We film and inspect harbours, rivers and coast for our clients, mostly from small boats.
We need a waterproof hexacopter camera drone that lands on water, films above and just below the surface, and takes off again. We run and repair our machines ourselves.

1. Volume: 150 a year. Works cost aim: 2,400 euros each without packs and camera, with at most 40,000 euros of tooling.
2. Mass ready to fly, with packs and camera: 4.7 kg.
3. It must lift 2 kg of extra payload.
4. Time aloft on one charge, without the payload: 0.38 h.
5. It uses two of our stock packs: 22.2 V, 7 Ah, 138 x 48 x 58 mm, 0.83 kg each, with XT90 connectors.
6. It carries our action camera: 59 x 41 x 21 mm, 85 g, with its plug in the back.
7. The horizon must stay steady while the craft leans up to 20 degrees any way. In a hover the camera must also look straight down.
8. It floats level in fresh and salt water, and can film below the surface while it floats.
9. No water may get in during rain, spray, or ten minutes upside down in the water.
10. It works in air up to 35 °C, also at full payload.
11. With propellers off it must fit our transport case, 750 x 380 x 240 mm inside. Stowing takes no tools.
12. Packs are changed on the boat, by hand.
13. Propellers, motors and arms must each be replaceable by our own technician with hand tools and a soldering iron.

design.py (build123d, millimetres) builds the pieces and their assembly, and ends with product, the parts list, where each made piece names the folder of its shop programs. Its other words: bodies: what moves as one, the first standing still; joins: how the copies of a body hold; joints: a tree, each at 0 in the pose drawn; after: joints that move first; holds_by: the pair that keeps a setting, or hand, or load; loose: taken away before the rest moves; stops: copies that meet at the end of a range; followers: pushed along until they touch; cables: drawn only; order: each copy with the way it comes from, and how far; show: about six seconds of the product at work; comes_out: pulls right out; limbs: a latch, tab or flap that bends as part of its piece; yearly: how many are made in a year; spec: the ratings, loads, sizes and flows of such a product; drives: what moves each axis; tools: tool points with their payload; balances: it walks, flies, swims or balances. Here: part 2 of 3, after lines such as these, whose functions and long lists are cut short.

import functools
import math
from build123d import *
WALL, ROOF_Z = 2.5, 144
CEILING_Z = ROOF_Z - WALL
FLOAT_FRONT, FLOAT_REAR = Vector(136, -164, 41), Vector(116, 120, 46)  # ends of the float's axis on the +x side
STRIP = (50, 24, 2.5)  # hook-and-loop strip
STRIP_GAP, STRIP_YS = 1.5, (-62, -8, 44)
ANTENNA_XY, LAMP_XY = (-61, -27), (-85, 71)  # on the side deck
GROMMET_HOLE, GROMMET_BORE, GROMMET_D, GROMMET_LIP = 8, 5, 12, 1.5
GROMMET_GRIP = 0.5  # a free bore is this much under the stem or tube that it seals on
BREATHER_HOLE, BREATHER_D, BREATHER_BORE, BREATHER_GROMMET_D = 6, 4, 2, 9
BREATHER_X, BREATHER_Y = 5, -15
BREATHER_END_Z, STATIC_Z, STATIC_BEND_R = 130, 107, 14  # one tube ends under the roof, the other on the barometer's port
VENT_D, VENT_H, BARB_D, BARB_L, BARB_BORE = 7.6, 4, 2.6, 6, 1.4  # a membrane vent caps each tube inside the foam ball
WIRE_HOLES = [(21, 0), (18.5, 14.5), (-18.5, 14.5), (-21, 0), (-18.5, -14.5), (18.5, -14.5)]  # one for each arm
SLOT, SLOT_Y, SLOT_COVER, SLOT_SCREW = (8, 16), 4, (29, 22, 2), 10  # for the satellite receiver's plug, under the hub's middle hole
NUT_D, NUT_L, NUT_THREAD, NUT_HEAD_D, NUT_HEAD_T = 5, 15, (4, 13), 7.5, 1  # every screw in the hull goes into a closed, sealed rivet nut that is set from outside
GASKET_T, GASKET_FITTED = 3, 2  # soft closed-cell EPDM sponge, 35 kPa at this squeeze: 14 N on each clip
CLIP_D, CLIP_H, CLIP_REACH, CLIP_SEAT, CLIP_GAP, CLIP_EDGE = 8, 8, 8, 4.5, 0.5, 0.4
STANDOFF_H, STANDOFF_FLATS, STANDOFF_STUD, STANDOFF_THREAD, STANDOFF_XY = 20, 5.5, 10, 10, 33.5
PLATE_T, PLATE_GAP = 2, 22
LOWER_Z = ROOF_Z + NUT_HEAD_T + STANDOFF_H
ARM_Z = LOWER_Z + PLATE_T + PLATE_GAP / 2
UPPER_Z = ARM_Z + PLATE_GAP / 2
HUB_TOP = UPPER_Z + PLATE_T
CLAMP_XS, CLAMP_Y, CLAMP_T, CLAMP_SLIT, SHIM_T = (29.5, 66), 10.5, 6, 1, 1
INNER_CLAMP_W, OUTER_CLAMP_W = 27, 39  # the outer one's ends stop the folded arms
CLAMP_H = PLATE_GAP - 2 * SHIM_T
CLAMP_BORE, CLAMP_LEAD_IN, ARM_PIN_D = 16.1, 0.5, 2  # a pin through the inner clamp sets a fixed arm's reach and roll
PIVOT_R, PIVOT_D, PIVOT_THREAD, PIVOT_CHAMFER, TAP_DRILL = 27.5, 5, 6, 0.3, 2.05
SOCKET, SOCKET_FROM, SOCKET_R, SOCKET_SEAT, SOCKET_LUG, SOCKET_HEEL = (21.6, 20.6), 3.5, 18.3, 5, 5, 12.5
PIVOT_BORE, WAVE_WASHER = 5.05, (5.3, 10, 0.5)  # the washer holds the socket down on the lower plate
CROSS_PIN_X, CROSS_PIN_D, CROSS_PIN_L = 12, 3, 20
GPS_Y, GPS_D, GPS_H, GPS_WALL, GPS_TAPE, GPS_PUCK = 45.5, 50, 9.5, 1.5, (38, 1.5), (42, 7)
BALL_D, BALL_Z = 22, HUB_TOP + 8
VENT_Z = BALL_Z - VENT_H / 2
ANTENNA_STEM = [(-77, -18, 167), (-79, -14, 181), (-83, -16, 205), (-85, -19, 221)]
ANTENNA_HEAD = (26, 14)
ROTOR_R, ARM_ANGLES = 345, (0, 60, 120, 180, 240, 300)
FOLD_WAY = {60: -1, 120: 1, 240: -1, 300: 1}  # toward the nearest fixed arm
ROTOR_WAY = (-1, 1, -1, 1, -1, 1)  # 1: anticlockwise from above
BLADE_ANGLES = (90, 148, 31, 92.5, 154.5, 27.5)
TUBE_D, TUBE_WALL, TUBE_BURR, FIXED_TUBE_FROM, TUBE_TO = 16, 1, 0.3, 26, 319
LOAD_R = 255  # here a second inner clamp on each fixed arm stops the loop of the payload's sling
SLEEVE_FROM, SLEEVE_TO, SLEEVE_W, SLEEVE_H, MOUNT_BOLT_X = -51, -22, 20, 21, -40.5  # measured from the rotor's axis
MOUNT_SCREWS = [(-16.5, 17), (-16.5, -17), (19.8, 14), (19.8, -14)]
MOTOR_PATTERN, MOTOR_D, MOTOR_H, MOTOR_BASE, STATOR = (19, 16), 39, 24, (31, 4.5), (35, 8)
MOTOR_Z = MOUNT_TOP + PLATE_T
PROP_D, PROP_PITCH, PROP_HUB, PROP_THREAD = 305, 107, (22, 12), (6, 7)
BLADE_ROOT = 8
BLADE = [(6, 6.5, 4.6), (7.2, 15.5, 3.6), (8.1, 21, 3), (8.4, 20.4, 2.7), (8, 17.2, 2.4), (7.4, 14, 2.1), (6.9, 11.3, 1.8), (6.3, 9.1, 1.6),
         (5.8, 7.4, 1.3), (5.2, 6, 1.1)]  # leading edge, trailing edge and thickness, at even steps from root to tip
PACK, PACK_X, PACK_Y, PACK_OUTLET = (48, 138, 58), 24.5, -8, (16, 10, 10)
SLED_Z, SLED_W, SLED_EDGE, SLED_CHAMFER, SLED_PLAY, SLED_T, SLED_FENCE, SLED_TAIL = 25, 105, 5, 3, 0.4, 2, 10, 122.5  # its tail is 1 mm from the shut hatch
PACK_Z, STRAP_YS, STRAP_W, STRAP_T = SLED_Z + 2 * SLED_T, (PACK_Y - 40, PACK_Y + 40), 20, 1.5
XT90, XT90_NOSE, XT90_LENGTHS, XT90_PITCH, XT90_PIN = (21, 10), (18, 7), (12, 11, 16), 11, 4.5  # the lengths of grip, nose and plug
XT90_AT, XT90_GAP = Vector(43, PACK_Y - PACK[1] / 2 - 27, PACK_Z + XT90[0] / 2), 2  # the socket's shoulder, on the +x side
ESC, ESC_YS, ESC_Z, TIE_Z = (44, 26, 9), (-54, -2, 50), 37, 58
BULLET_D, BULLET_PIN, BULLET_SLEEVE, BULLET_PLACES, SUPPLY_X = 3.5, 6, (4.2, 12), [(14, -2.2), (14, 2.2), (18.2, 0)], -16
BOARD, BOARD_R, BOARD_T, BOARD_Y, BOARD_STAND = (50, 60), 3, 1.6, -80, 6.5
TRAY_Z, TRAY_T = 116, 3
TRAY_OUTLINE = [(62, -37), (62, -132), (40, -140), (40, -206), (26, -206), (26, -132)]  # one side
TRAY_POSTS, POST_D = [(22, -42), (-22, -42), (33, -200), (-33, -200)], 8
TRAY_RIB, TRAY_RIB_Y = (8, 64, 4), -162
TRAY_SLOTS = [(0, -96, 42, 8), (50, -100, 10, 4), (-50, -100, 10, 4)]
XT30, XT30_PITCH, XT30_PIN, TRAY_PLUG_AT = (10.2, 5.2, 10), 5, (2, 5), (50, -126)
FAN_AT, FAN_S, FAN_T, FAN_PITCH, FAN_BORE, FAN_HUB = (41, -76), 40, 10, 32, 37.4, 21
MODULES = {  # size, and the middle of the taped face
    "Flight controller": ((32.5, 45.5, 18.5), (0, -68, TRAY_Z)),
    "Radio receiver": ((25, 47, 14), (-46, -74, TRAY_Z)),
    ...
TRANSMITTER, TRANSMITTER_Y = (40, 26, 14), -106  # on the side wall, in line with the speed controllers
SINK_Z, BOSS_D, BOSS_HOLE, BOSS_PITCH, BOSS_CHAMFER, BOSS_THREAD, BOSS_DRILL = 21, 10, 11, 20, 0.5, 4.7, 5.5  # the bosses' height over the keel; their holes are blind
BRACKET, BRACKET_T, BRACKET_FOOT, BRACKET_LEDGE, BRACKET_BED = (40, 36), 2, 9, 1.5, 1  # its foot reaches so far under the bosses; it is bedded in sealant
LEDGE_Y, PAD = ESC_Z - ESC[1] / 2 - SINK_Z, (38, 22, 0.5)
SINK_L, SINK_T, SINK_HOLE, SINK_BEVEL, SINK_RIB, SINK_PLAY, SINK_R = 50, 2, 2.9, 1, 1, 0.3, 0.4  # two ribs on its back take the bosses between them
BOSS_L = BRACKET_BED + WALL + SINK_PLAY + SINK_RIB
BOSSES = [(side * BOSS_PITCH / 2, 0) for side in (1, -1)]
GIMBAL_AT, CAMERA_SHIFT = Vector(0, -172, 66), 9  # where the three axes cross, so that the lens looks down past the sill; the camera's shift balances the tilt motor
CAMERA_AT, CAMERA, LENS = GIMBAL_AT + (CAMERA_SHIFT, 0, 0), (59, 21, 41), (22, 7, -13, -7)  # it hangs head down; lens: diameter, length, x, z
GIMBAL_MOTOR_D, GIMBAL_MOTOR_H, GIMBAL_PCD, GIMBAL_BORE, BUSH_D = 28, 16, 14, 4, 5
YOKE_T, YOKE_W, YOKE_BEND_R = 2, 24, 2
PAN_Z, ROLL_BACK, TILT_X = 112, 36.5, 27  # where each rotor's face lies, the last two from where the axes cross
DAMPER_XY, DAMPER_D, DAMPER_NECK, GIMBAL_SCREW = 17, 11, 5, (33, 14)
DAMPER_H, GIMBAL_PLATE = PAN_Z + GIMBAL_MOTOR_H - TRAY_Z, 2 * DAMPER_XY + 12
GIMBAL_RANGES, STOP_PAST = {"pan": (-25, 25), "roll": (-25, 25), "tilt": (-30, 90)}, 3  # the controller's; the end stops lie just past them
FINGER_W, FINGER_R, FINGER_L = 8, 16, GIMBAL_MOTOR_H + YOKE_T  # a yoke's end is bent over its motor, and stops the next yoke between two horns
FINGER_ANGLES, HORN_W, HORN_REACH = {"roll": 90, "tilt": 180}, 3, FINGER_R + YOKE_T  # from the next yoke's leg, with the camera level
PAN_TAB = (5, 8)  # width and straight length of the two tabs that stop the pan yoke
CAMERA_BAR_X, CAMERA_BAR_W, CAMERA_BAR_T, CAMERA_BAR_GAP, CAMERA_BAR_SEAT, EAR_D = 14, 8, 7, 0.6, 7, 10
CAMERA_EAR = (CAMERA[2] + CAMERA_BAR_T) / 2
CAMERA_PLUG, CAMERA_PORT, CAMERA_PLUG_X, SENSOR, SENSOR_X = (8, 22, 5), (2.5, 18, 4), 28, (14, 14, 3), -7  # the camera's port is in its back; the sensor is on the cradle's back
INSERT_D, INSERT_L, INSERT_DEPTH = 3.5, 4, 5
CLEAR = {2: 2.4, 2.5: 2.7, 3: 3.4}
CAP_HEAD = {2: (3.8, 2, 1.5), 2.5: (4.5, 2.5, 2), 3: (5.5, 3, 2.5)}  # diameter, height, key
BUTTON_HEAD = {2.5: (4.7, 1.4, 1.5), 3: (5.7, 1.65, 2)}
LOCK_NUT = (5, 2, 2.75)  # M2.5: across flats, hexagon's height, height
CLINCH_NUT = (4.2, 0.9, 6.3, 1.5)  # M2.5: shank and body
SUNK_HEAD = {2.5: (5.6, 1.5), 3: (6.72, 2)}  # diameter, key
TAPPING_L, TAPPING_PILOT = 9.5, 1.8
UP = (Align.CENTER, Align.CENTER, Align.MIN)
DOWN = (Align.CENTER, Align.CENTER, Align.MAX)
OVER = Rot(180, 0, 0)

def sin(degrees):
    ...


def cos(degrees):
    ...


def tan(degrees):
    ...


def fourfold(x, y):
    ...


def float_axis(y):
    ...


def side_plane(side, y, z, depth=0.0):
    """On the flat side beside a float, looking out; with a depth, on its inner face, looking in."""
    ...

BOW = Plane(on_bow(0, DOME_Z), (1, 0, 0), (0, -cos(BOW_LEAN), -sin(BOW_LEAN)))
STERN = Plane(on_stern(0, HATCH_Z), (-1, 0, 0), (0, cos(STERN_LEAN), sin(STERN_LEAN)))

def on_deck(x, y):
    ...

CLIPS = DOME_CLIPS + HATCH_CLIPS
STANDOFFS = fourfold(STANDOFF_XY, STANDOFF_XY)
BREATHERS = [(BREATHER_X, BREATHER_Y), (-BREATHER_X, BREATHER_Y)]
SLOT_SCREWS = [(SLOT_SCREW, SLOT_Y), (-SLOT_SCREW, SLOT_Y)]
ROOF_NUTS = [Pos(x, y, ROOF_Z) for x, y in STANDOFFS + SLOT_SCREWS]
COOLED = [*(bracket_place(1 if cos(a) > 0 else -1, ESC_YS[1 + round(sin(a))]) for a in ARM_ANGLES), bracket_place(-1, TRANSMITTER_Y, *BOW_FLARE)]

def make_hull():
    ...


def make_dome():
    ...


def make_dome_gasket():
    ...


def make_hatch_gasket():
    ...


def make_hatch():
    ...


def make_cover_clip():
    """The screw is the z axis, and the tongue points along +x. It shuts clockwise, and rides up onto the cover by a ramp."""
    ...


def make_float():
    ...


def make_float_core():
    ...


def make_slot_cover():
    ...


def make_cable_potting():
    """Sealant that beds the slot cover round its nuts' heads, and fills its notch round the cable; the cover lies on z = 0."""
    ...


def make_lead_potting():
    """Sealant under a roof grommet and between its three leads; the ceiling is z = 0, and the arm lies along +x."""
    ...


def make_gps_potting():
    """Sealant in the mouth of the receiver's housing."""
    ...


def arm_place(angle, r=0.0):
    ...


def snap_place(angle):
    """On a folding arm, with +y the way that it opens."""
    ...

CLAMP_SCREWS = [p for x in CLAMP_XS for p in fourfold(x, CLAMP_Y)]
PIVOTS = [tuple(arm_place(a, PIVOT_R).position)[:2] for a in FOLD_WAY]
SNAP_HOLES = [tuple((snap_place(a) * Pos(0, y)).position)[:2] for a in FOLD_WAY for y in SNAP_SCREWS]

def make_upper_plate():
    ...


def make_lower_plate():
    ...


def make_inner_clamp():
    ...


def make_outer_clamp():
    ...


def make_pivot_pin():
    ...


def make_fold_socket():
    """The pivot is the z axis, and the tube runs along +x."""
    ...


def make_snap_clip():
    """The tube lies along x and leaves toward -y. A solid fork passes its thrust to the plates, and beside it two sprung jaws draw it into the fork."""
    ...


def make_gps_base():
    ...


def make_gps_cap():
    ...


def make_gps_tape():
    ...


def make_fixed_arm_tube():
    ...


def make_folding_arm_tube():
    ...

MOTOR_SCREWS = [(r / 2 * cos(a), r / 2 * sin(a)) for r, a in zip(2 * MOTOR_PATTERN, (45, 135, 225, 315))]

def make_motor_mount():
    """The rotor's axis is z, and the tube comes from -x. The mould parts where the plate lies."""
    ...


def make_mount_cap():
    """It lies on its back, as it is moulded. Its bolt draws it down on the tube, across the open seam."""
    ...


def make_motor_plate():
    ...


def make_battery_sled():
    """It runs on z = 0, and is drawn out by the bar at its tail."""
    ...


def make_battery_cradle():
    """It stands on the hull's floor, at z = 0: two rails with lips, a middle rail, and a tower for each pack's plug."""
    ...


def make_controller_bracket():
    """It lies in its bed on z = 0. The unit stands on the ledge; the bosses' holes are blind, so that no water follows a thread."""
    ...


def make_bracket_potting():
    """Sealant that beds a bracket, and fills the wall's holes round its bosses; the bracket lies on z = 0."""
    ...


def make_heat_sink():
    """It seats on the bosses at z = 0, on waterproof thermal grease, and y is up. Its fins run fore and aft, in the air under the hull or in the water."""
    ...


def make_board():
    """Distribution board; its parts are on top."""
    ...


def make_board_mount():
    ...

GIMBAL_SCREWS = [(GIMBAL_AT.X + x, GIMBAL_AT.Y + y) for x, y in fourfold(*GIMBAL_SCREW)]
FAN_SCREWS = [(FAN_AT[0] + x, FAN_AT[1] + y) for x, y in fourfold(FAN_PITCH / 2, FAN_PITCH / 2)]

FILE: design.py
def make_tray():
    with BuildPart() as tray:
        with BuildSketch() as outline:
            Polygon(*reversed(TRAY_OUTLINE), *((-x, y) for x, y in TRAY_OUTLINE), align=None)
            fillet(outline.vertices(), 4)
            with Locations(FAN_AT):
                Circle(FAN_BORE / 2 - 0.7, mode=Mode.SUBTRACT)
            with Locations(*TRAY_POSTS, *FAN_SCREWS):
                Circle(CLEAR[2.5] / 2 + 0.1, mode=Mode.SUBTRACT)
            for x, y, length, width in TRAY_SLOTS:
                with Locations((x, y)):
                    SlotOverall(length, width, mode=Mode.SUBTRACT)
        extrude(amount=TRAY_T)
        with Locations(*((side * GIMBAL_SCREW[0], TRAY_RIB_Y, TRAY_T) for side in (1, -1))):
            Box(*TRAY_RIB, align=UP)  # stiffens the fork that carries the gimbal
        with Locations(*GIMBAL_SCREWS):
            Cylinder(INSERT_D / 2, INSERT_L + 1.5, align=UP, mode=Mode.SUBTRACT)
    return tray.part


def make_tray_post():
    height = CEILING_Z - TRAY_Z - TRAY_T
    with BuildPart() as post:
        Cylinder(POST_D / 2, height, align=UP)
        with Locations((0, 0, height)):
            Cone(POST_D / 2, POST_D / 2 + 3, 4, align=DOWN)  # foot, bonded under the roof
        Cylinder(INSERT_D / 2, INSERT_L + 3, align=UP, mode=Mode.SUBTRACT)
    return post.part


# ---------------------------------------------------------------- gimbal
def motor_face():
    """The holes for a gimbal motor's three screws and its lead."""
    with BuildSketch(mode=Mode.PRIVATE) as holes:
        Circle(BUSH_D / 2)
        with PolarLocations(GIMBAL_PCD / 2, 3, 180):
            Circle(CLEAR[2] / 2)
    return holes.sketch


def yoke_leg(length, tail=0, horns=()):
    """From a motor's axis along +x to where the bend starts; with a tail for a stop finger, or the horns that meet one."""
    with BuildSketch(mode=Mode.PRIVATE) as leg:
        Circle(YOKE_W / 2)
        Rectangle(YOKE_W, YOKE_W, align=(Align.MIN, Align.CENTER), mode=Mode.SUBTRACT)
        Rectangle(length, YOKE_W, align=(Align.MIN, Align.CENTER))
        if tail:
            Rectangle(tail, FINGER_W, align=(Align.MAX, Align.CENTER))
        for angle, side in horns:
            with Locations(Rot(0, 0, angle) * Pos(0, side * (FINGER_W + HORN_W) / 2)):
                Rectangle(HORN_REACH, HORN_W, align=(Align.MIN, Align.CENTER))
        add(motor_face(), mode=Mode.SUBTRACT)
    return leg.sketch


def finger_leg(length):
    return yoke_leg(length, FINGER_R - YOKE_BEND_R)


def camera_leg(length):
    """The plate behind the camera, with two ears for the nuts of the bar that holds it."""
    with BuildSketch(mode=Mode.PRIVATE) as leg:
        Rectangle(length, YOKE_W, align=(Align.MIN, Align.CENTER))
        SlotCenterToCenter(2 * CAMERA_EAR, EAR_D, rotation=90)
        with GridLocations(0, 2 * CAMERA_EAR, 1, 2):
            Circle(CLINCH_NUT[0] / 2, mode=Mode.SUBTRACT)
    return leg.sketch


YOKES = {  # from the first motor's axis to the inside of the second leg, from the inside of the first leg to the second leg's origin, and that leg
    "pan": (ROLL_BACK + GIMBAL_MOTOR_H, PAN_Z - YOKE_T - GIMBAL_AT.Z, finger_leg),
    "roll": (TILT_X + GIMBAL_MOTOR_H, ROLL_BACK - YOKE_T, finger_leg),
    "tilt": (CAMERA[1] / 2, TILT_X - YOKE_T + CAMERA_BAR_X, camera_leg),
}
GIMBAL_STOPS = {axis: (low - STOP_PAST, high + STOP_PAST) for axis, (low, high) in GIMBAL_RANGES.items()}
HORNS = {axis: [(level - stop, side) for stop, side in zip(GIMBAL_STOPS[axis], (1, -1))] for axis, level in FINGER_ANGLES.items()}
PAN_TAB_X = (GIMBAL_PLATE / 2 + YOKE_BEND_R + YOKE_T) * tan(GIMBAL_STOPS["pan"][1]) + YOKE_W / 2 / cos(GIMBAL_STOPS["pan"][1])  # where the pan yoke's edge arrives


def second_leg(axis):
    """The inside of a yoke's second leg; z looks out through it."""
    reach, rise, _ = YOKES[axis]
    return Plane((reach, 0, YOKE_T + rise), (0, 0, -1), (1, 0, 0))


def bent_tab(width, length):
    """It leaves a sheet that lies on z = 0 at x = 0, bends up, and runs straight for this length."""
    with BuildPart(mode=Mode.PRIVATE) as tab:
        with BuildSketch(Plane.XZ), Locations((0, YOKE_T + YOKE_BEND_R)):
            Circle(YOKE_BEND_R + YOKE_T)
            Circle(YOKE_BEND_R, mode=Mode.SUBTRACT)
            Rectangle(YOKE_W, YOKE_W, align=(Align.MIN, Align.MAX), mode=Mode.INTERSECT)
            if length:
                with Locations((YOKE_BEND_R, 0)):
                    Rectangle(YOKE_T, length, align=(Align.MIN, Align.MIN))
        extrude(amount=width / 2, both=True)
    return tab.part


def yoke(axis):
    reach, rise, leg = YOKES[axis]
    with BuildPart() as arm:
        extrude(yoke_leg(reach - YOKE_BEND_R, horns=HORNS.get(axis, ())), YOKE_T, dir=(0, 0, 1))
        extrude(second_leg(axis) * leg(rise - YOKE_BEND_R), YOKE_T, dir=(1, 0, 0))
        add(Pos(reach - YOKE_BEND_R) * bent_tab(YOKE_W, 0))
        if leg is finger_leg:
            add(Pos(reach + YOKE_T, 0, YOKE_T + rise + FINGER_R - YOKE_BEND_R) * Rot(0, -90, 0) * bent_tab(FINGER_W, FINGER_L - YOKE_BEND_R))
    return arm.part


def make_pan_yoke():
    return yoke("pan")


def make_roll_yoke():
    return yoke("roll")


def make_camera_cradle():
    return yoke("tilt")


def make_camera_bar():
    """Its legs stop short of the cradle's ears, at z = 0, so that the screws draw it tight on the camera. They are driven from the bow."""
    with BuildPart() as bar:
        with BuildSketch(Plane.YZ) as outline:
            Rectangle(CAMERA[2] + 2 * CAMERA_BAR_T, CAMERA[1] + 3, align=(Align.CENTER, Align.MIN))
            chamfer(outline.vertices().group_by(Axis.Y)[-1], 4)
            Rectangle(CAMERA[2] + 0.4, CAMERA[1], align=(Align.CENTER, Align.MIN), mode=Mode.SUBTRACT)
            Rectangle(2 * CAMERA[2], 2 * CAMERA_BAR_GAP, mode=Mode.SUBTRACT)
        extrude(amount=CAMERA_BAR_W / 2, both=True)
        with Locations((0, 0, CAMERA[1] + 3)), GridLocations(0, 2 * CAMERA_EAR, 1, 2):
            CounterBoreHole(CLEAR[2.5] / 2 + 0.1, CAP_HEAD[2.5][0] / 2 + 0.2, CAMERA[1] + 3 - CAMERA_BAR_SEAT)
    return bar.part


def make_damper_plate():
    with BuildPart() as plate:
        with BuildSketch():
            RectangleRounded(GIMBAL_PLATE, GIMBAL_PLATE, 6)
            add(motor_face(), mode=Mode.SUBTRACT)
            with Locations(*fourfold(DAMPER_XY, DAMPER_XY)):
                Circle(DAMPER_NECK / 2, mode=Mode.SUBTRACT)
        extrude(amount=YOKE_T)
    return plate.part


PAN_TABS = [(side * (PAN_TAB_X + PAN_TAB[0] / 2), GIMBAL_PLATE / 2) for side in (1, -1)]


def gimbal_base_plate():
    with BuildSketch(mode=Mode.PRIVATE) as plate:
        RectangleRounded(2 * GIMBAL_SCREW[0] + 10, GIMBAL_PLATE, 4)
        Circle(GIMBAL_MOTOR_D / 2 + 3, mode=Mode.SUBTRACT)
        with Locations(*fourfold(DAMPER_XY, DAMPER_XY)):
            Circle(DAMPER_NECK / 2, mode=Mode.SUBTRACT)
        with Locations(*fourfold(*GIMBAL_SCREW)):
            Circle(CLEAR[2.5] / 2 + 0.1, mode=Mode.SUBTRACT)
    return plate.sketch


def make_gimbal_base():
    """Two tabs hang from its rear edge, one each side of the pan yoke."""
    with BuildPart() as plate:
        extrude(gimbal_base_plate(), YOKE_T, dir=(0, 0, 1))
        for x, y in PAN_TABS:
            add(Pos(x, y, YOKE_T) * Rot(0, 0, 90) * OVER * bent_tab(*PAN_TAB))
    return plate.part


# ---------------------------------------------------------------- bought: drives
BEARING, BEARING_ZS = (4, 9, 4), (1.5, 15.5)  # 684


def make_motor_base():
    with BuildPart() as base:
        Cylinder(MOTOR_BASE[0] / 2, MOTOR_BASE[1], align=UP)
        with PolarLocations(MOTOR_BASE[0] / 2 + 1, 4):
            Cylinder(4.5, 2 * MOTOR_BASE[1], mode=Mode.SUBTRACT)
        Cylinder(6, BEARING_ZS[1] + BEARING[2], align=UP)
        Hole(3.5)
        with Locations((0, 0, BEARING_ZS[0] + BEARING[2] - 6), (0, 0, BEARING_ZS[1])):
            Cylinder(BEARING[1] / 2, 6, align=UP, mode=Mode.SUBTRACT)
        with Locations(*MOTOR_SCREWS):
            Hole(1.5)
    return base.part


def make_motor_windings():
    with BuildPart() as stator, Locations((0, 0, 12.5)):
        Cylinder(STATOR[0] / 2, STATOR[1])
        Cylinder(STATOR[0] / 2 - 1.2, STATOR[1] + 5)
        Hole(6)
        with PolarLocations(STATOR[0] / 2 - 3, 12):
            Box(10, 1.2, MOTOR_H, mode=Mode.SUBTRACT)  # between twelve coils
    return stator.part


def make_motor_bearing():
    return ring(BEARING[0] + 0.04, *BEARING[1:])


def make_motor_bell():
    r, gap, stud = MOTOR_D / 2, STATOR[0] / 2 + 0.3, PROP_THREAD[0] / 2
    with BuildPart() as bell:
        with BuildSketch(Plane.XZ):
            Polygon((0, 1), (2, 1), (2, 20.2), (8, 20.2), (8, 21.5), (gap, 19.5), (gap, 5), (r - 0.6, 5), (r, 5.6), (r, 17), (r - 0.4, 17.4), (r, 17.8), (r, 20.5), (r - 1.5, 22),
                    (9, 23.2), (8.5, MOTOR_H), (stud, MOTOR_H), (stud, MOTOR_H + PROP_THREAD[1] - 0.5), (stud - 0.5, MOTOR_H + PROP_THREAD[1]), (0, MOTOR_H + PROP_THREAD[1]), align=None)
        revolve(axis=Axis.Z)
        with BuildSketch(Plane.XY.offset(19)), PolarLocations(13.5, 6):
            RectangleRounded(5.5, 10, 2)  # air windows
        extrude(amount=MOTOR_H, mode=Mode.SUBTRACT)
    return bell.part


def propeller(way):
    """way 1 turns anticlockwise, seen from above."""
    with BuildPart() as blade:
        for k, (lead, trail, thick) in enumerate(BLADE):
            r = BLADE_ROOT + k * (PROP_D / 2 - BLADE_ROOT) / (len(BLADE) - 1)
            slope = min(PROP_PITCH / (2 * math.pi * r), 0.34)
            nose = PROP_HUB[1] - 4
            at = lambda share, lift: (way * (lead - share * (lead + trail)), nose - share * (lead + trail) * slope + lift * thick)
            with BuildSketch(Plane.YZ.offset(r)):
                with BuildLine():
                    Spline(at(0, 0), at(0.06, 0.42), at(0.3, 0.8), at(0.65, 0.6), at(1, 0.1))
                    Line(at(1, 0.1), at(1, -0.1))
                    Spline(at(1, -0.1), at(0.65, -0.05), at(0.3, -0.2), at(0.06, -0.22), at(0, 0))
                make_face()
        loft()
    with BuildPart() as prop:
        with BuildSketch(Plane.XZ) as hub:
            Polygon((0, 0), (PROP_HUB[0] / 2 - 2, 0), (PROP_HUB[0] / 2, PROP_HUB[1] - 3), (PROP_HUB[0] / 2, PROP_HUB[1]), (0, PROP_HUB[1]), align=None)
            fillet(hub.vertices().group_by(Axis.Y)[-1].sort_by(Axis.X)[-1], 1.5)
        revolve(axis=Axis.Z)
        with PolarLocations(0, 2):
            add(blade.part)
        Cylinder(PROP_THREAD[0] / 2, PROP_THREAD[1] + 2, align=UP, mode=Mode.SUBTRACT)
    return prop.part


def make_gimbal_stator():
    with BuildPart() as stator:
        Cylinder(GIMBAL_MOTOR_D / 2, 4.5, align=UP)
        Cylinder(GIMBAL_MOTOR_D / 2 - 2.5, GIMBAL_MOTOR_H - 4.9, align=UP)
        Hole(GIMBAL_BORE / 2 + 1.05)
        with PolarLocations(GIMBAL_PCD / 2, 3, 180):
            Cylinder(1, 4, align=UP, mode=Mode.SUBTRACT)
    return stator.part


def make_gimbal_rotor():
    with BuildPart() as rotor:
        with Locations((0, 0, GIMBAL_MOTOR_H)):
            Cylinder(GIMBAL_MOTOR_D / 2, GIMBAL_MOTOR_H - 5, align=DOWN)
            chamfer(rotor.edges().group_by(Axis.Z)[-1], 0.8)
            with PolarLocations(GIMBAL_PCD / 2, 3, 180):
                Cylinder(1, 4, align=DOWN, mode=Mode.SUBTRACT)
        Cylinder(GIMBAL_MOTOR_D / 2 - 2.2, GIMBAL_MOTOR_H - 4.5, align=UP, mode=Mode.SUBTRACT)
        with Locations((0, 0, 1)):
            Cylinder(GIMBAL_BORE / 2 + 1, GIMBAL_MOTOR_H - 2, align=UP)  # hollow shaft
        Hole(GIMBAL_BORE / 2)
    return rotor.part


def make_fan_frame():
    with BuildPart() as frame:
        with BuildSketch():
            RectangleRounded(FAN_S, FAN_S, 3.4)
            Circle(FAN_BORE / 2, mode=Mode.SUBTRACT)
            with Locations(*fourfold(FAN_PITCH / 2, FAN_PITCH / 2)):
                Circle(1.75, mode=Mode.SUBTRACT)
        extrude(amount=FAN_T)
        Cylinder(FAN_HUB / 2, 2, align=UP)
        with PolarLocations(14.5, 3, 90):
            Box(10, 3.8, 2, align=UP)
    return frame.part


def make_fan_rotor():
    with BuildPart() as rotor, Locations((0, 0, 6)):
        Cylinder(FAN_HUB / 2, 7.2)
        with PolarLocations(13.5, 7):
            Box(7.5, 9, 0.9, rotation=(38, 0, 0))
    return rotor.part


# ---------------------------------------------------------------- bought: electrics and fittings
def block(size, r):
    with BuildPart() as case:
        Box(*size, align=UP)
        fillet(case.edges().filter_by(Axis.Z), r)
        chamfer(case.edges().group_by(Axis.Z)[-1], 0.6)
    return case.part


def make_speed_controller():
    """Its +y side takes the motor's three plugs, and has the XT30 pins of its supply."""
    with BuildPart() as unit:
        add(block(ESC, 1.5))
        with Locations((0, 0, ESC[2])), GridLocations(0, 3.6, 1, 5):
            Box(ESC[0] - 22, 1.8, 1.5, align=DOWN, mode=Mode.SUBTRACT)  # cooling ribs
        with Locations(*BULLET_SEATS):
            Cylinder(BULLET_D / 2, BULLET_PIN + 1, align=DOWN, mode=Mode.SUBTRACT)
        with Locations(SUPPLY_SEAT), GridLocations(XT30_PITCH, 0, 2, 1):
            Cylinder(XT30_PIN[0] / 2, XT30_PIN[1], align=UP)
    return unit.part


def make_bullet_plug():
    with BuildPart() as plug:
        Cylinder(BULLET_D / 2, BULLET_PIN, align=DOWN)
        Cylinder(BULLET_SLEEVE[0] / 2, BULLET_SLEEVE[1], align=UP)
        chamfer(plug.edges().group_by(Axis.Z)[0], 0.6)
    return plug.part


BULLET_SEATS = [Plane((x, ESC[1] / 2, ESC[2] / 2 + z), z_dir=(0, 1, 0)).location for x, z in BULLET_PLACES]
SUPPLY_SEAT = Plane((SUPPLY_X, ESC[1] / 2, ESC[2] / 2), (1, 0, 0), (0, 1, 0)).location


def make_thermal_pad():
    with BuildPart() as pad:
        Box(*PAD, align=UP)
    return pad.part


def barb():
    """A nipple for the silicone tube, from z = 0 down."""
    with BuildPart(mode=Mode.PRIVATE) as nipple:
        Cylinder(BREATHER_BORE / 2, BARB_L, align=DOWN)
        with Locations((0, 0, -BARB_L)):
            Cone(BREATHER_BORE / 2, BARB_D / 2, BARB_L / 2, align=UP)
        Hole(BARB_BORE / 2)
    return nipple.part


def make_flight_controller():
    """It hangs head down, with its barometer's port aft."""
    size = MODULES["Flight controller"][0]
    with BuildPart() as unit:
        add(block(size, 3))
        with Locations(Plane((BREATHER_X, -size[1] / 2, TRAY_Z - STATIC_Z), z_dir=(0, 1, 0))):
            add(barb())
    return unit.part


def make_video_transmitter():
    with BuildPart() as unit:
        add(block(TRANSMITTER, 2))
        with Locations((0, 0, TRANSMITTER[2])), GridLocations(4, 0, 8, 1):
            Box(2.4, TRANSMITTER[1], 5, align=DOWN, mode=Mode.SUBTRACT)  # heat sink
    return unit.part


def make_pack():
    with BuildPart() as pack:
        Box(*PACK, align=UP)
        fillet(pack.edges(), 3)
        with Locations((0, -PACK[1] / 2, PACK[2] - 4)):
            Box(*PACK_OUTLET, align=(Align.CENTER, Align.MAX, Align.MAX))
    return pack.part


def keyed(width, height):
    """An XT connector's section: plus lies at the square end, toward +x, and minus at the end with the two cut corners."""
    with BuildSketch(mode=Mode.PRIVATE) as section:
        Rectangle(width, height)
        chamfer(section.vertices().group_by(Axis.X)[0], height / 4)
    return section.sketch


def make_pack_socket():
    """Its shoulder is z = 0, and its nose points along +z."""
    grip, nose, _ = XT90_LENGTHS
    with BuildPart() as socket:
        Box(*XT90, grip, align=DOWN)
        extrude(keyed(*XT90_NOSE), nose, dir=(0, 0, 1))
        chamfer(socket.edges().group_by(Axis.Z)[-1], 0.6)
        with Locations((0, 0, nose)), GridLocations(XT90_PITCH, 0, 2, 1):
            Hole(XT90_PIN / 2 + 0.03, nose)
    return socket.part


def make_main_plug():
    """Its mouth is z = 0."""
    depth = XT90_LENGTHS[1] - XT90_GAP + 0.5
    with BuildPart() as plug:
        Box(*XT90, XT90_LENGTHS[2], align=UP)
        extrude(keyed(XT90_NOSE[0] + 0.4, XT90_NOSE[1] + 0.4), depth, dir=(0, 0, 1), mode=Mode.SUBTRACT)
        chamfer(plug.faces().sort_by(Axis.Z)[0].inner_wires()[0].edges(), 0.6)
        with Locations((0, 0, depth)), GridLocations(XT90_PITCH, 0, 2, 1):
            Cylinder(XT90_PIN / 2, depth - 2, align=DOWN)
    return plug.part


def xt30(male):
    """The two halves meet at z = 0, and the one with the pins lies under it."""
    with BuildPart() as half:
        extrude(keyed(*XT30[:2]), XT30[2], dir=(0, 0, -1 if male else 1))
        with GridLocations(XT30_PITCH, 0, 2, 1):
            Cylinder(XT30_PIN[0] / 2, XT30_PIN[1] + (0 if male else 1), align=UP, mode=Mode.ADD if male else Mode.SUBTRACT)
    return half.part


def make_strap():
    with BuildPart() as strap:
        with BuildSketch(Plane.XZ) as loop:
            RectangleRounded(2 * (PACK_X + PACK[0] / 2 + STRAP_T), PACK[2] + SLED_T + 2 * STRAP_T, STRAP_T + 0.5)
            offset(loop.sketch, -STRAP_T, mode=Mode.SUBTRACT)
        extrude(amount=STRAP_W / 2, both=True)
    return strap.part


def make_camera():
    with BuildPart() as camera:
        Box(*CAMERA)
        fillet(camera.edges().filter_by(Axis.Y), 3)
        with BuildSketch(Plane.XZ.offset(CAMERA[1] / 2)), Locations(LENS[2:]):
            Circle(LENS[0] / 2)
        extrude(amount=LENS[1])
        with BuildSketch(Plane.XZ.offset(CAMERA[1] / 2 + LENS[1])), Locations(LENS[2:]):
            Circle(LENS[0] / 2 - 3)
        extrude(amount=-1, mode=Mode.SUBTRACT)
        with Locations(Plane((CAMERA_PLUG_X - CAMERA_SHIFT, CAMERA[1] / 2, 0), (1, 0, 0), (0, 1, 0))):
            Box(*CAMERA_PORT, align=DOWN, mode=Mode.SUBTRACT)
    return camera.part


def make_camera_plug():
    with BuildPart() as plug:
        add(block(CAMERA_PLUG, 1))
        Box(*CAMERA_PORT, align=DOWN)
    return plug.part


def make_damper():
    with BuildPart() as damper:
        with Locations((0, 0, DAMPER_H / 2)):
            Sphere(DAMPER_D / 2)
            Cylinder(DAMPER_NECK / 2, DAMPER_H + 2 * YOKE_T)
        with Locations(*((0, 0, z) for z in (-YOKE_T - 1.2, 0, DAMPER_H - 1.2, DAMPER_H + YOKE_T))):
            Cylinder(4, 1.2, align=UP)
    return damper.part

def grommet(hole, bore, flange, skin=0.0):
    """The hull's outer face lies on z = 0."""
    with BuildPart() as rubber:
        with Locations((0, 0, GROMMET_LIP / 2), (0, 0, -WALL - GROMMET_LIP / 2)):
            Cylinder(flange / 2, GROMMET_LIP)
        fillet(rubber.edges().filter_by(GeomType.CIRCLE), 0.5)
        Cylinder(hole / 2, WALL, align=DOWN)
        with Locations((0, 0, GROMMET_LIP - skin)):
            Cylinder((bore - GROMMET_GRIP) / 2, 10, align=DOWN, mode=Mode.SUBTRACT)
    return rubber.part


def make_lead_bush():
    with BuildPart() as bush:
        Cylinder(BUSH_D / 2 + 1, 0.8, align=UP)
        Cylinder(BUSH_D / 2 + 0.2, YOKE_T, align=DOWN)
        Hole(GIMBAL_BORE / 2 - 0.2)
    return bush.part


def make_gps_receiver():
    with BuildPart() as puck:
        Cylinder(GPS_PUCK[0] / 2, GPS_PUCK[1], align=UP)
        fillet(puck.edges().group_by(Axis.Z)[-1], 2)
    return puck.part


def make_status_lamp():
    with BuildPart() as lamp:
        Cylinder(GROMMET_BORE / 2, WALL + 2, align=UP)
        fillet(lamp.edges().group_by(Axis.Z)[-1], 2)
        Cylinder(7, 5, align=DOWN)
    return lamp.part


def make_antenna():
    foot = on_deck(*ANTENNA_XY)
    start, way = foot.origin + foot.z_dir * 13, Vector(ANTENNA_STEM[-1]) - Vector(ANTENNA_STEM[-2])
    with BuildPart() as antenna:
        with BuildLine() as stem:
            Spline(start - foot.z_dir, *ANTENNA_STEM, tangents=(foot.z_dir, way))
        with BuildSketch(Plane(stem.line @ 0, z_dir=stem.line % 0)):
            Circle(1.8)
        sweep()
        with Locations(foot.offset(-WALL - 6)):
            Cylinder(GROMMET_BORE / 2, WALL + 8, align=UP)
        with Locations(foot.offset(GROMMET_LIP)):
            Cylinder(3.2, 13 - GROMMET_LIP, align=UP)
        with BuildSketch(foot.offset(GROMMET_LIP)):
            RegularPolygon(4, 6, major_radius=False)  # SMA nut
        extrude(amount=6)
        with Locations(Plane(ANTENNA_STEM[-1], z_dir=way)):
            Cylinder(3, 4)
    return antenna.part


def make_antenna_head():
    with BuildPart() as head:
        Cylinder(ANTENNA_HEAD[0] / 2, ANTENNA_HEAD[1], align=UP)
        fillet(head.edges().group_by(Axis.Z)[-1], 5)
        chamfer(head.edges().group_by(Axis.Z)[0], 2.5)
        Cylinder(3, 2, align=UP, mode=Mode.SUBTRACT)
    return head.part


def make_breather_tube():
    """It lets the hull breathe, and ends just under the roof."""
    return ring(BREATHER_BORE, BREATHER_D, VENT_Z - BREATHER_END_Z)


def make_barometer_tube():
    """It gives the barometer outside air of its own, so that the reading doesn't lag behind the hull's."""
    size, (_, y, _) = MODULES["Flight controller"]
    with BuildPart() as tube:
        with BuildLine():
            FilletPolyline((0, BREATHER_Y, VENT_Z), (0, BREATHER_Y, STATIC_Z), (0, y + size[1] / 2, STATIC_Z), radius=STATIC_BEND_R)
        with BuildSketch(Plane.XY.offset(VENT_Z)), Locations((0, BREATHER_Y)):
            Circle(BREATHER_D / 2)
            Circle(BREATHER_BORE / 2, mode=Mode.SUBTRACT)
        sweep()
    return tube.part


def make_membrane_vent():
    """The tube's end is z = 0. The membrane spans the head, between the room over the barb and the slots under the cap."""
    with BuildPart() as vent:
        Cylinder(VENT_D / 2, VENT_H, align=UP)
        chamfer(vent.edges().group_by(Axis.Z)[-1], 0.6)
        add(barb())
        Cylinder(BARB_BORE / 2, 1, align=UP, mode=Mode.SUBTRACT)
        with Locations((0, 0, 1)):
            Cylinder(VENT_D / 2 - 1, 0.7, align=UP, mode=Mode.SUBTRACT)
        with Locations((0, 0, VENT_H / 2)), PolarLocations(0, 2, angular_range=180):
            Box(VENT_D, 3, 1, align=UP, mode=Mode.SUBTRACT)
    return vent.part


def make_foam_ball():
    """It is stretched over the two vents, and keeps gusts and spray off them."""
    with BuildPart() as ball:
        Sphere(BALL_D / 2)
        with GridLocations(2 * BREATHER_X, 0, 2, 1):
            Cylinder(BREATHER_D / 2 - 0.5, BALL_D, align=DOWN, mode=Mode.SUBTRACT)
            Cylinder(VENT_D / 2 - 0.2, VENT_H, mode=Mode.SUBTRACT)
    return ball.part


def make_tie_mount():
    with BuildPart() as mount:
        Box(12, 12, 1.5, align=UP)
        Box(7, 7, 4, align=UP)
        with Locations((0, 0, 1.5)):
            Box(8, 3.5, 1.4, align=UP, mode=Mode.SUBTRACT)
    return mount.part


# ---------------------------------------------------------------- bought: fasteners
def ring(bore, outside, height):
    with BuildPart() as sleeve:
        Cylinder(outside / 2, height, align=UP)
        Hole(bore / 2)
    return sleeve.part


def make_insert():
    with BuildPart() as insert:
        Cylinder(INSERT_D / 2, INSERT_L, align=DOWN)
        Hole(2.5 / 2)
    return insert.part


def screw(d, length, head, key, key_depth):
    """head: its half section above the shank, from the outside in."""
    with BuildPart() as part:
        with BuildSketch(Plane.XZ):
            Polygon((0, -length), (0.38 * d, -length), (d / 2, 0.12 * d - length), *head, align=None)
        revolve(axis=Axis.Z)
        with BuildSketch(Plane.XY.offset(head[-1][1])):
            RegularPolygon(key / 2, 6, major_radius=False)
        extrude(amount=-key_depth, mode=Mode.SUBTRACT)
    return part.part


def cap_screw(d, length):
    across, high, key = CAP_HEAD[d]
    return screw(d, length, [(d / 2, 0), (across / 2, 0), (across / 2, 0.9 * high), (across / 2 - 0.1 * high, high), (0, high)], key, 0.55 * high)


def button_screw(d, length):
    across, high, key = BUTTON_HEAD[d]
    return screw(d, length, [(d / 2, 0), (across / 2, 0), (across / 2, 0.15 * high), (0.42 * across, 0.55 * high), (0.22 * across, high), (0, high)], key, 0.6 * high)


def sunk_screw(d, length):
    across, key = SUNK_HEAD[d]
    return screw(d, length, [(d / 2, (d - across) / 2), (across / 2, 0), (0, 0)], key, 0.4 * d)


def tapping_screw():
    return screw(2.2, TAPPING_L, [(1.1, 0), (2.1, 0), (2.1, 1), (1.4, 1.8), (0, 1.8)], 1.5, 1)


def make_standoff():
    with BuildPart() as standoff:
        with BuildSketch():
            RegularPolygon(STANDOFF_FLATS / 2, 6, major_radius=False)
        extrude(amount=STANDOFF_H)
        Cylinder(3 / 2, STANDOFF_STUD, align=DOWN)
        with Locations((0, 0, STANDOFF_H)):
            Hole(3 / 2, STANDOFF_THREAD)
    return standoff.part


def make_rivet_nut():
    """The hull's outer face lies on z = 0."""
    with BuildPart() as nut:
        Cylinder(NUT_HEAD_D / 2, NUT_HEAD_T, align=UP)
        Cylinder(NUT_D / 2, NUT_L, align=DOWN)
        chamfer(nut.edges().group_by(Axis.Z)[0], 0.5)
        with Locations((0, 0, NUT_HEAD_T)):
            Hole(3 / 2, NUT_HEAD_T + NUT_THREAD[1])
            Hole(CLEAR[3] / 2, NUT_HEAD_T + NUT_THREAD[0])
    return nut.part


def make_clinch_nut():
    shank_d, shank, body_d, body = CLINCH_NUT
    with BuildPart() as nut:
        Cylinder(body_d / 2, body, align=UP)
        Cylinder(shank_d / 2, shank, align=DOWN)
        Hole(2.5 / 2)
    return nut.part


def make_lock_nut():
    flats, high, total = LOCK_NUT
    with BuildPart() as nut:
        with BuildSketch():
            RegularPolygon(flats / 2, 6, major_radius=False)
        extrude(amount=high)
        Cylinder(0.47 * flats, total, align=UP)
        Hole(2.5 / 2)
    return nut.part


# ---------------------------------------------------------------- places
FOLDING = list(FOLD_WAY)
FIXED = [a for a in ARM_ANGLES if a not in FOLD_WAY]
MOUNTS = [arm_place(a, ROTOR_R) for a in ARM_ANGLES]
MOTORS = [at * Pos(0, 0, MOTOR_Z) for at in MOUNTS]
ROTORS = [at * Rot(0, 0, blade - a) for at, a, blade in zip(MOTORS, ARM_ANGLES, BLADE_ANGLES)]
INNER_CLAMPS, OUTER_CLAMPS, LOAD_STOPS = ([arm_place(a, x) * Plane.YZ.location for a in FIXED] for x in (*CLAMP_XS, LOAD_R))
FLOATS = [Plane(Vector(side * FLOAT_FRONT.X, FLOAT_FRONT.Y, FLOAT_FRONT.Z), z_dir=Vector(side * (FLOAT_REAR - FLOAT_FRONT).X, *tuple(FLOAT_REAR - FLOAT_FRONT)[1:])).location for side in (1, -1)]
BRACKETS = [at * Pos(0, 0, WALL + BRACKET_BED) for at in COOLED]
PADS = [at * Pos(0, LEDGE_Y + (BRACKET[1] - BRACKET_FOOT - LEDGE_Y) / 2, BRACKET_T) for at in BRACKETS]
*CONTROLLERS, TRANSMITTER_AT = (at * Pos(0, ESC_Z - SINK_Z, BRACKET_T + PAD[2]) for at in BRACKETS)
SINKS = [at * Pos(0, 0, -BOSS_L) * Rot(0, 180, 0) for at in BRACKETS]
BOARD_MOUNT = Pos(0, BOARD_Y, CEILING_Z) * Rot(0, 180, 0)
BOARD_AT = BOARD_MOUNT * Pos(0, 0, BOARD_STAND)
GPS_AT = Pos(0, GPS_Y, HUB_TOP + GPS_TAPE[1])
FAN = Pos(*FAN_AT, TRAY_Z - FAN_T)
PACK_SOCKETS = [Plane((side * XT90_AT.X, XT90_AT.Y, XT90_AT.Z), (0, 0, side), (0, -1, 0)).location for side in (1, -1)]  # the red pole lies on top on the +x side, and at the bottom on the other
MOUNT_CAPS = [at * OVER for at in MOUNTS]
TRAY_PLUGS = [Plane((side * TRAY_PLUG_AT[0], TRAY_PLUG_AT[1], TRAY_Z - XT30[1] / 2), (1, 0, 0), (0, -1, 0)).location for side in (1, -1)]  # for the payload, and for flight
PAN_YOKE = Plane((GIMBAL_AT.X, GIMBAL_AT.Y, PAN_Z), (0, 1, 0), (0, 0, -1)).location
ROLL_YOKE = Plane(GIMBAL_AT + (0, ROLL_BACK, 0), (-1, 0, 0), (0, -1, 0)).location
TILT_YOKE = Plane(GIMBAL_AT - (TILT_X, 0, 0), (0, 1, 0), (1, 0, 0)).location
GIMBAL_ROTORS = [at * Pos(0, 0, -GIMBAL_MOTOR_H) for at in (PAN_YOKE, ROLL_YOKE, TILT_YOKE)]
GIMBAL_STATORS = [GIMBAL_ROTORS[0], PAN_YOKE * second_leg("pan").location * OVER, ROLL_YOKE * second_leg("roll").location * OVER]
GIMBAL_HOLES = [Pos(GIMBAL_PCD / 2 * cos(a), GIMBAL_PCD / 2 * sin(a)) for a in (60, 180, 300)]
BUSHES = [at for n in (1, 2) for at in (GIMBAL_STATORS[n] * Pos(0, 0, -YOKE_T) * OVER, GIMBAL_ROTORS[n] * Pos(0, 0, GIMBAL_MOTOR_H + YOKE_T))]
CAMERA_EARS = TILT_YOKE * second_leg("tilt").location
CAMERA_BACK = Plane(GIMBAL_AT + (0, CAMERA[1] / 2, 0), (1, 0, 0), (0, 1, 0)).location
TIE_MOUNTS = [*(side_plane(side, (fore + aft) / 2, TIE_Z, WALL).location for side in (1, -1) for fore, aft in zip(ESC_YS, ESC_YS[1:])), *(Pos(x, -28, CEILING_Z) * OVER for x in (11, -11))]


def module_place(name):
    x, y, z = MODULES[name][1]
    return Pos(x, y, z) * (OVER if z == TRAY_Z else Pos())


def handed(places, way):
    return [at for at, w in zip(places, ROTOR_WAY) if w == way]


if __name__ == "__main__":
    clip, foam, core, strip = make_cover_clip(), make_float(), make_float_core(), block(STRIP, 1)
    fixed_tube, folding_tube, socket, snap, pivot = make_fixed_arm_tube(), make_folding_arm_tube(), make_fold_socket(), make_snap_clip(), make_pivot_pin()
    mount, motor_plate, base, windings, bearing, bell = make_motor_mount(), make_motor_plate(), make_motor_base(), make_motor_windings(), make_motor_bearing(), make_motor_bell()
    ccw_prop, cw_prop, bracket, controller, pack, post = propeller(1), propeller(-1), make_controller_bracket(), make_speed_controller(), make_pack(), make_tray_post()
    inner_clamp, outer_clamp, mount_cap, wave_washer, lead_potting = make_inner_clamp(), make_outer_clamp(), make_mount_cap(), ring(*WAVE_WASHER), make_lead_potting()
    bullet, pack_socket, main_plug, small_plug, small_socket, strap = make_bullet_plug(), make_pack_socket(), make_main_plug(), xt30(True), xt30(False), make_strap()
    stator, rotor, damper, bush, vent, tie_mount = make_gimbal_stator(), make_gimbal_rotor(), make_damper(), make_lead_bush(), make_membrane_vent(), make_tie_mount()
    sink, bracket_potting, pad = make_heat_sink(), make_bracket_potting(), make_thermal_pad()
    wire_grommet, breather_grommet = grommet(GROMMET_HOLE, GROMMET_BORE, GROMMET_D), grommet(BREATHER_HOLE, BREATHER_D, BREATHER_GROMMET_D)
    insert, small_nut, rivet_nut, clinch_nut, tapping, standoff = make_insert(), make_lock_nut(), make_rivet_nut(), make_clinch_nut(), tapping_screw(), make_standoff()
    short, middle, long, cross_bolt, motor_screw = button_screw(2.5, 6), button_screw(2.5, 8), button_screw(2.5, 16), button_screw(2.5, 25), button_screw(3, 6)
    clamp_screw, clip_screw, gimbal_screw, bar_screw, slot_screw = cap_screw(2.5, 30), cap_screw(3, 16), cap_screw(2, 5), cap_screw(2.5, 12), button_screw(3, 12)
    sunk, hub_screw, pivot_screw, shim = sunk_screw(3, 10), sunk_screw(2.5, 6), sunk_screw(2.5, 6), ring(CLEAR[2.5], CLAMP_T, SHIM_T)
    cross_pin, arm_pin = ring(0.6 * CROSS_PIN_D, CROSS_PIN_D, CROSS_PIN_L), ring(0.6 * ARM_PIN_D, ARM_PIN_D, CLAMP_H)
    assembly = Compound(children=[
        make_hull(),  # Hull-1
        BOW.location * make_dome_gasket(),  # Dome gasket-1
        BOW.location * Pos(0, 0, GASKET_FITTED) * make_dome(),  # Dome-1
        STERN.location * make_hatch_gasket(),  # Hatch gasket-1
        STERN.location * Pos(0, 0, GASKET_FITTED) * make_hatch(),  # Hatch-1
        *[at * clip for at in CLIPS],  # Cover clip
        *[at * Pos(0, 0, CLIP_SEAT) * clip_screw for at in CLIPS],  # Clip screw
        *[at * rivet_nut for at in CLIPS],  # Clip nut
        *[at * rivet_nut for at in ROOF_NUTS],  # Roof nut
        *[at * foam for at in FLOATS],  # Float
        *[at * core for at in FLOATS],  # Float core
        *[side_plane(side, y, float_axis(y).Z).location * strip for side in (1, -1) for y in STRIP_YS],  # Float strip
        *[Pos(x, y, ROOF_Z) * wire_grommet for x, y in WIRE_HOLES],  # Cable grommet
        on_deck(*ANTENNA_XY).location * wire_grommet,  # Cable grommet-7
        *[Pos(x, y, ROOF_Z) * breather_grommet for x, y in BREATHERS],  # Breather grommet
        *[Pos(x, y, CEILING_Z) * Rot(0, 0, a) * lead_potting for (x, y), a in zip(WIRE_HOLES, ARM_ANGLES)],  # Lead potting
        Pos(BREATHER_X, 0) * make_barometer_tube(),  # Barometer tube-1
        Pos(-BREATHER_X, BREATHER_Y, BREATHER_END_Z) * make_breather_tube(),  # Breather tube-1
        *[Pos(x, y, VENT_Z) * vent for x, y in BREATHERS],  # Membrane vent
        Pos(0, BREATHER_Y, BALL_Z) * make_foam_ball(),  # Foam ball-1
        on_deck(*LAMP_XY).location * grommet(GROMMET_HOLE, GROMMET_BORE, GROMMET_D, 1),  # Lamp grommet-1
        on_deck(*LAMP_XY).offset(-WALL - GROMMET_LIP).location * make_status_lamp(),  # Status lamp-1
        make_antenna(),  # Antenna stem-1
        Plane(ANTENNA_STEM[-1], z_dir=Vector(ANTENNA_STEM[-1]) - Vector(ANTENNA_STEM[-2])).location * make_antenna_head(),  # Antenna head-1
        Pos(0, SLOT_Y, ROOF_Z + NUT_HEAD_T) * make_slot_cover(),  # Slot cover-1
        Pos(0, SLOT_Y, ROOF_Z + NUT_HEAD_T) * make_cable_potting(),  # Cable potting-1
        *[Pos(x, y, ROOF_Z + NUT_HEAD_T + SLOT_COVER[2]) * slot_screw for x, y in SLOT_SCREWS],  # Slot screw
        *[Pos(x, y, ROOF_Z + NUT_HEAD_T) * standoff for x, y in STANDOFFS],  # Standoff
        *[Pos(x, y, LOWER_Z + PLATE_T) * sunk for x, y in STANDOFFS],  # Standoff screw
        Pos(0, 0, LOWER_Z) * make_lower_plate(),  # Lower hub plate-1
        Pos(0, 0, UPPER_Z) * make_upper_plate(),  # Upper hub plate-1
        *[at * inner_clamp for at in INNER_CLAMPS + LOAD_STOPS],  # Inner clamp
        *[arm_place(a, LOAD_R) * Pos(0, CLAMP_Y, CLAMP_H / 2) * cross_bolt for a in FIXED],  # Stop bolt
        *[arm_place(a, LOAD_R) * Pos(0, CLAMP_Y, -CLAMP_H / 2) * OVER * small_nut for a in FIXED],  # Stop nut
        *[at * outer_clamp for at in OUTER_CLAMPS],  # Outer clamp
        *[Pos(x, y, z) * shim for z in (LOWER_Z + PLATE_T, UPPER_Z - SHIM_T) for x, y in CLAMP_SCREWS],  # Clamp shim
        *[Pos(x, y, HUB_TOP) * clamp_screw for x, y in CLAMP_SCREWS],  # Clamp screw
        *[Pos(x, y, LOWER_Z) * OVER * small_nut for x, y in CLAMP_SCREWS],  # Clamp nut
        *[Pos(x, y, LOWER_Z + PLATE_T) * pivot for x, y in PIVOTS],  # Pivot pin
        *[snap_place(a) * snap for a in FOLDING],  # Snap clip
        *[Pos(x, y, ARM_Z) * turn * Pos(0, 0, PLATE_GAP / 2) * insert for turn in (OVER, Pos()) for x, y in SNAP_HOLES],  # Clip insert
        *[Pos(x, y, ARM_Z) * turn * Pos(0, 0, PLATE_GAP / 2 + PLATE_T) * hub_screw for turn in (OVER, Pos()) for x, y in SNAP_HOLES],  # Hub screw
        *[Pos(x, y, ARM_Z) * turn * Pos(0, 0, PLATE_GAP / 2 + PLATE_T) * pivot_screw for turn in (OVER, Pos()) for x, y in PIVOTS],  # Pivot screw
        *[arm_place(a) * fixed_tube for a in FIXED],  # Fixed arm tube
        *[arm_place(a) * folding_tube for a in FOLDING],  # Folding arm tube
        *[arm_place(a, CLAMP_XS[0]) * Pos(0, 0, -CLAMP_H / 2) * arm_pin for a in FIXED],  # Arm pin
        *[arm_place(a, PIVOT_R) * socket for a in FOLDING],  # Fold socket
        *[arm_place(a, PIVOT_R) * Pos(0, 0, SOCKET[1] / 2) * wave_washer for a in FOLDING],  # Wave washer
        *[arm_place(a, PIVOT_R + CROSS_PIN_X) * Pos(0, 0, -CROSS_PIN_L / 2) * cross_pin for a in FOLDING],  # Cross pin
        Pos(0, GPS_Y, HUB_TOP) * make_gps_tape(),  # GPS tape-1
        GPS_AT * make_gps_base(),  # GPS base-1
        GPS_AT * Pos(0, 0, GPS_WALL) * make_gps_receiver(),  # GPS receiver-1
        GPS_AT * Pos(0, 0, GPS_WALL) * make_gps_cap(),  # GPS cap-1
        GPS_AT * Pos(0, 0, GPS_WALL) * make_gps_potting(),  # GPS potting-1
        *[at * mount for at in MOUNTS],  # Motor mount
        *[at * mount_cap for at in MOUNT_CAPS],  # Mount cap
        *[at * Pos(MOUNT_BOLT_X, 0, SLEEVE_H / 2) * cross_bolt for at in MOUNTS],  # Mount bolt
        *[at * Pos(MOUNT_BOLT_X, 0, -SLEEVE_H / 2) * OVER * small_nut for at in MOUNTS],  # Mount nut
        *[at * Pos(0, 0, -PLATE_T) * motor_plate for at in MOTORS],  # Motor plate
        *[at * Pos(x, y) * tapping for at in MOTORS for x, y in MOUNT_SCREWS],  # Plate screw
        *[at * Pos(x, y, -PLATE_T) * OVER * motor_screw for at in MOTORS for x, y in MOTOR_SCREWS],  # Motor screw
        *[at * base for at in handed(MOTORS, -1)],  # Motor base CW
        *[at * windings for at in handed(MOTORS, -1)],  # Motor windings CW
        *[at * Pos(0, 0, z) * bearing for at in handed(MOTORS, -1) for z in BEARING_ZS],  # Motor bearing CW
        *[at * bell for at in handed(ROTORS, -1)],  # Motor bell CW
        *[at * base for at in handed(MOTORS, 1)],  # Motor base CCW
        *[at * windings for at in handed(MOTORS, 1)],  # Motor windings CCW
        *[at * Pos(0, 0, z) * bearing for at in handed(MOTORS, 1) for z in BEARING_ZS],  # Motor bearing CCW
        *[at * bell for at in handed(ROTORS, 1)],  # Motor bell CCW
        *[at * Pos(0, 0, MOTOR_H) * cw_prop for at in handed(ROTORS, -1)],  # Propeller CW
        *[at * Pos(0, 0, MOTOR_H) * ccw_prop for at in handed(ROTORS, 1)],  # Propeller CCW
        *[at * bracket for at in BRACKETS],  # Controller bracket
        *[at * bracket_potting for at in BRACKETS],  # Bracket potting
        *[at * pad for at in PADS],  # Thermal pad
        *[at * sink for at in SINKS],  # Heat sink
        *[at * Pos(x, y, SINK_T) * short for at in SINKS for x, y in BOSSES],  # Sink screw
        *[at * controller for at in CONTROLLERS],  # Speed controller
        *[at * seat * bullet for at in CONTROLLERS for seat in BULLET_SEATS],  # Bullet plug
        *[at * SUPPLY_SEAT * small_socket for at in CONTROLLERS],  # Supply socket
        *[at * tie_mount for at in TIE_MOUNTS],  # Tie mount
        Pos(0, 0, WALL) * make_battery_cradle(),  # Battery cradle-1
        Pos(0, 0, SLED_Z) * make_battery_sled(),  # Battery sled-1
        *[Pos(x, PACK_Y, PACK_Z) * pack for x in (PACK_X, -PACK_X)],  # Battery pack
        *[at * pack_socket for at in PACK_SOCKETS],  # Pack socket
        *[Pos(0, y, PACK_Z + (PACK[2] - SLED_T) / 2) * strap for y in STRAP_YS],  # Battery strap
        *[at * Pos(0, 0, XT90_GAP) * main_plug for at in PACK_SOCKETS],  # Main plug
        BOARD_MOUNT * make_board_mount(),  # Board mount-1
        BOARD_AT * insert,  # Board insert-1
        BOARD_AT * make_board(),  # Distribution board-1
        BOARD_AT * Pos(0, 0, BOARD_T) * short,  # Board screw-1
        Pos(0, 0, TRAY_Z) * make_tray(),  # Tray-1
        *[Pos(x, y, TRAY_Z + TRAY_T) * post for x, y in TRAY_POSTS],  # Tray post
        *[Pos(x, y, z) * OVER * insert for places, z in ((TRAY_POSTS, TRAY_Z + TRAY_T), (GIMBAL_SCREWS, TRAY_Z)) for x, y in places],  # Tray insert
        *[Pos(x, y, TRAY_Z) * OVER * middle for x, y in TRAY_POSTS],  # Tray screw
        *[at * small_plug for at in TRAY_PLUGS],  # Tray plug
        *[at * small_socket for at in TRAY_PLUGS],  # Tray socket
        module_place("Flight controller") * make_flight_controller(),  # Flight controller-1
        module_place("Radio receiver") * block(MODULES["Radio receiver"][0], 2),  # Radio receiver-1
        module_place("Power module") * block(MODULES["Power module"][0], 2),  # Power module-1
        module_place("Overlay board") * block(MODULES["Overlay board"][0], 2),  # Overlay board-1
        module_place("Gimbal controller") * block(MODULES["Gimbal controller"][0], 2),  # Gimbal controller-1
        TRANSMITTER_AT * make_video_transmitter(),  # Video transmitter-1
        FAN * make_fan_frame(),  # Fan frame-1
        FAN * make_fan_rotor(),  # Fan rotor-1
        *[Pos(x, y, TRAY_Z - FAN_T) * OVER * long for x, y in FAN_SCREWS],  # Fan screw
        *[Pos(x, y, TRAY_Z + TRAY_T) * small_nut for x, y in FAN_SCREWS],  # Fan nut
        Pos(GIMBAL_AT.X, GIMBAL_AT.Y, TRAY_Z - YOKE_T) * make_gimbal_base(),  # Gimbal base-1
        *[Pos(x, y, TRAY_Z - YOKE_T) * OVER * short for x, y in GIMBAL_SCREWS],  # Gimbal base screw
        *[Pos(GIMBAL_AT.X + x, GIMBAL_AT.Y + y, TRAY_Z) * damper for x, y in fourfold(DAMPER_XY, DAMPER_XY)],  # Damper
        GIMBAL_STATORS[0] * Pos(0, 0, -YOKE_T) * make_damper_plate(),  # Damper plate-1
        *[at * stator for at in GIMBAL_STATORS],  # Gimbal motor stator
        *[at * rotor for at in GIMBAL_ROTORS],  # Gimbal motor rotor
        *[at * hole * Pos(0, 0, -YOKE_T) * OVER * gimbal_screw for at in GIMBAL_STATORS for hole in GIMBAL_HOLES],  # Stator screw
        *[at * hole * Pos(0, 0, GIMBAL_MOTOR_H + YOKE_T) * gimbal_screw for at in GIMBAL_ROTORS for hole in GIMBAL_HOLES],  # Rotor screw
        *[at * bush for at in BUSHES],  # Lead bush
        PAN_YOKE * make_pan_yoke(),  # Pan yoke-1
        ROLL_YOKE * make_roll_yoke(),  # Roll yoke-1
        TILT_YOKE * make_camera_cradle(),  # Camera cradle-1
        Pos(CAMERA_AT) * make_camera(),  # Camera-1
        CAMERA_EARS * OVER * make_camera_bar(),  # Camera bar-1
        *[CAMERA_EARS * Pos(0, side * CAMERA_EAR, -CAMERA_BAR_SEAT) * OVER * bar_screw for side in (1, -1)],  # Bar screw
        *[CAMERA_EARS * Pos(0, side * CAMERA_EAR, YOKE_T) * clinch_nut for side in (1, -1)],  # Bar nut
        CAMERA_BACK * Pos(CAMERA_PLUG_X, 0) * make_camera_plug(),  # Camera plug-1
        CAMERA_BACK * Pos(SENSOR_X, 0, YOKE_T) * block(SENSOR, 1),  # Gimbal sensor-1
    ])

# ---------------------------------------------------------------- product
ARMS = range(1, len(ARM_ANGLES) + 1)
Z, Y = Vector(0, 0, 1), Vector(0, 1, 0)


def copies(name, first, last=None):
    return [f"{name}-{n}" for n in range(first, (last or first) + 1)]


def share(name, k, each):
    """The copies that belong to the k-th of several like places."""
    return copies(name, each * (k - 1) + 1, each * k)


def outward(angle):
    return Vector(cos(angle), sin(angle), 0)


def arm_body(k):
    return f"arm {k}" if ARM_ANGLES[k - 1] in FOLD_WAY else "hull"


def hand_of(k):
    return "CCW" if ROTOR_WAY[k - 1] > 0 else "CW"


def of_rotor(name, k):
    """Motors and propellers come in two hands, which alternate round the frame."""
    return f"{name} {hand_of(k)}-{(k + 1) // 2}"


def motor_of(k):
    return [of_rotor("Motor base", k), of_rotor("Motor windings", k), *share(f"Motor bearing {hand_of(k)}", (k + 1) // 2, 2)]


def tip_of(k):
    return [f"Motor mount-{k}", f"Mount cap-{k}", f"Mount bolt-{k}", f"Mount nut-{k}", f"Motor plate-{k}", *share("Plate screw", k, 4), *share("Motor screw", k, 4), *motor_of(k)]


FOLDS = [(j, ARM_ANGLES.index(a) + 1, a) for j, a in enumerate(FOLDING, 1)]  # number of the fold, number of the arm, its angle
# A folded tube meets the corner of the outer clamp.
STOP_X, STOP_Y = CLAMP_XS[1] - CLAMP_T / 2 - PIVOTS[0][0], PIVOTS[0][1] - OUTER_CLAMP_W / 2
FOLD = round(60 - math.degrees(math.asin(TUBE_D / 2 / math.hypot(STOP_X, STOP_Y)) - math.atan2(STOP_Y, STOP_X)), 1)

STOWED = {f"rotor {k}": (a - blade) * way % 180 for k, a, blade, way in zip(ARMS, ARM_ANGLES, BLADE_ANGLES, ROTOR_WAY)}  # blades along their arms
COOLED_UNITS = [*copies("Speed controller", 1, len(CONTROLLERS)), "Video transmitter-1"]
AIR_TUBES = ["Barometer tube-1", "Breather tube-1"]
JAWS = {"a": 1, "b": -1}
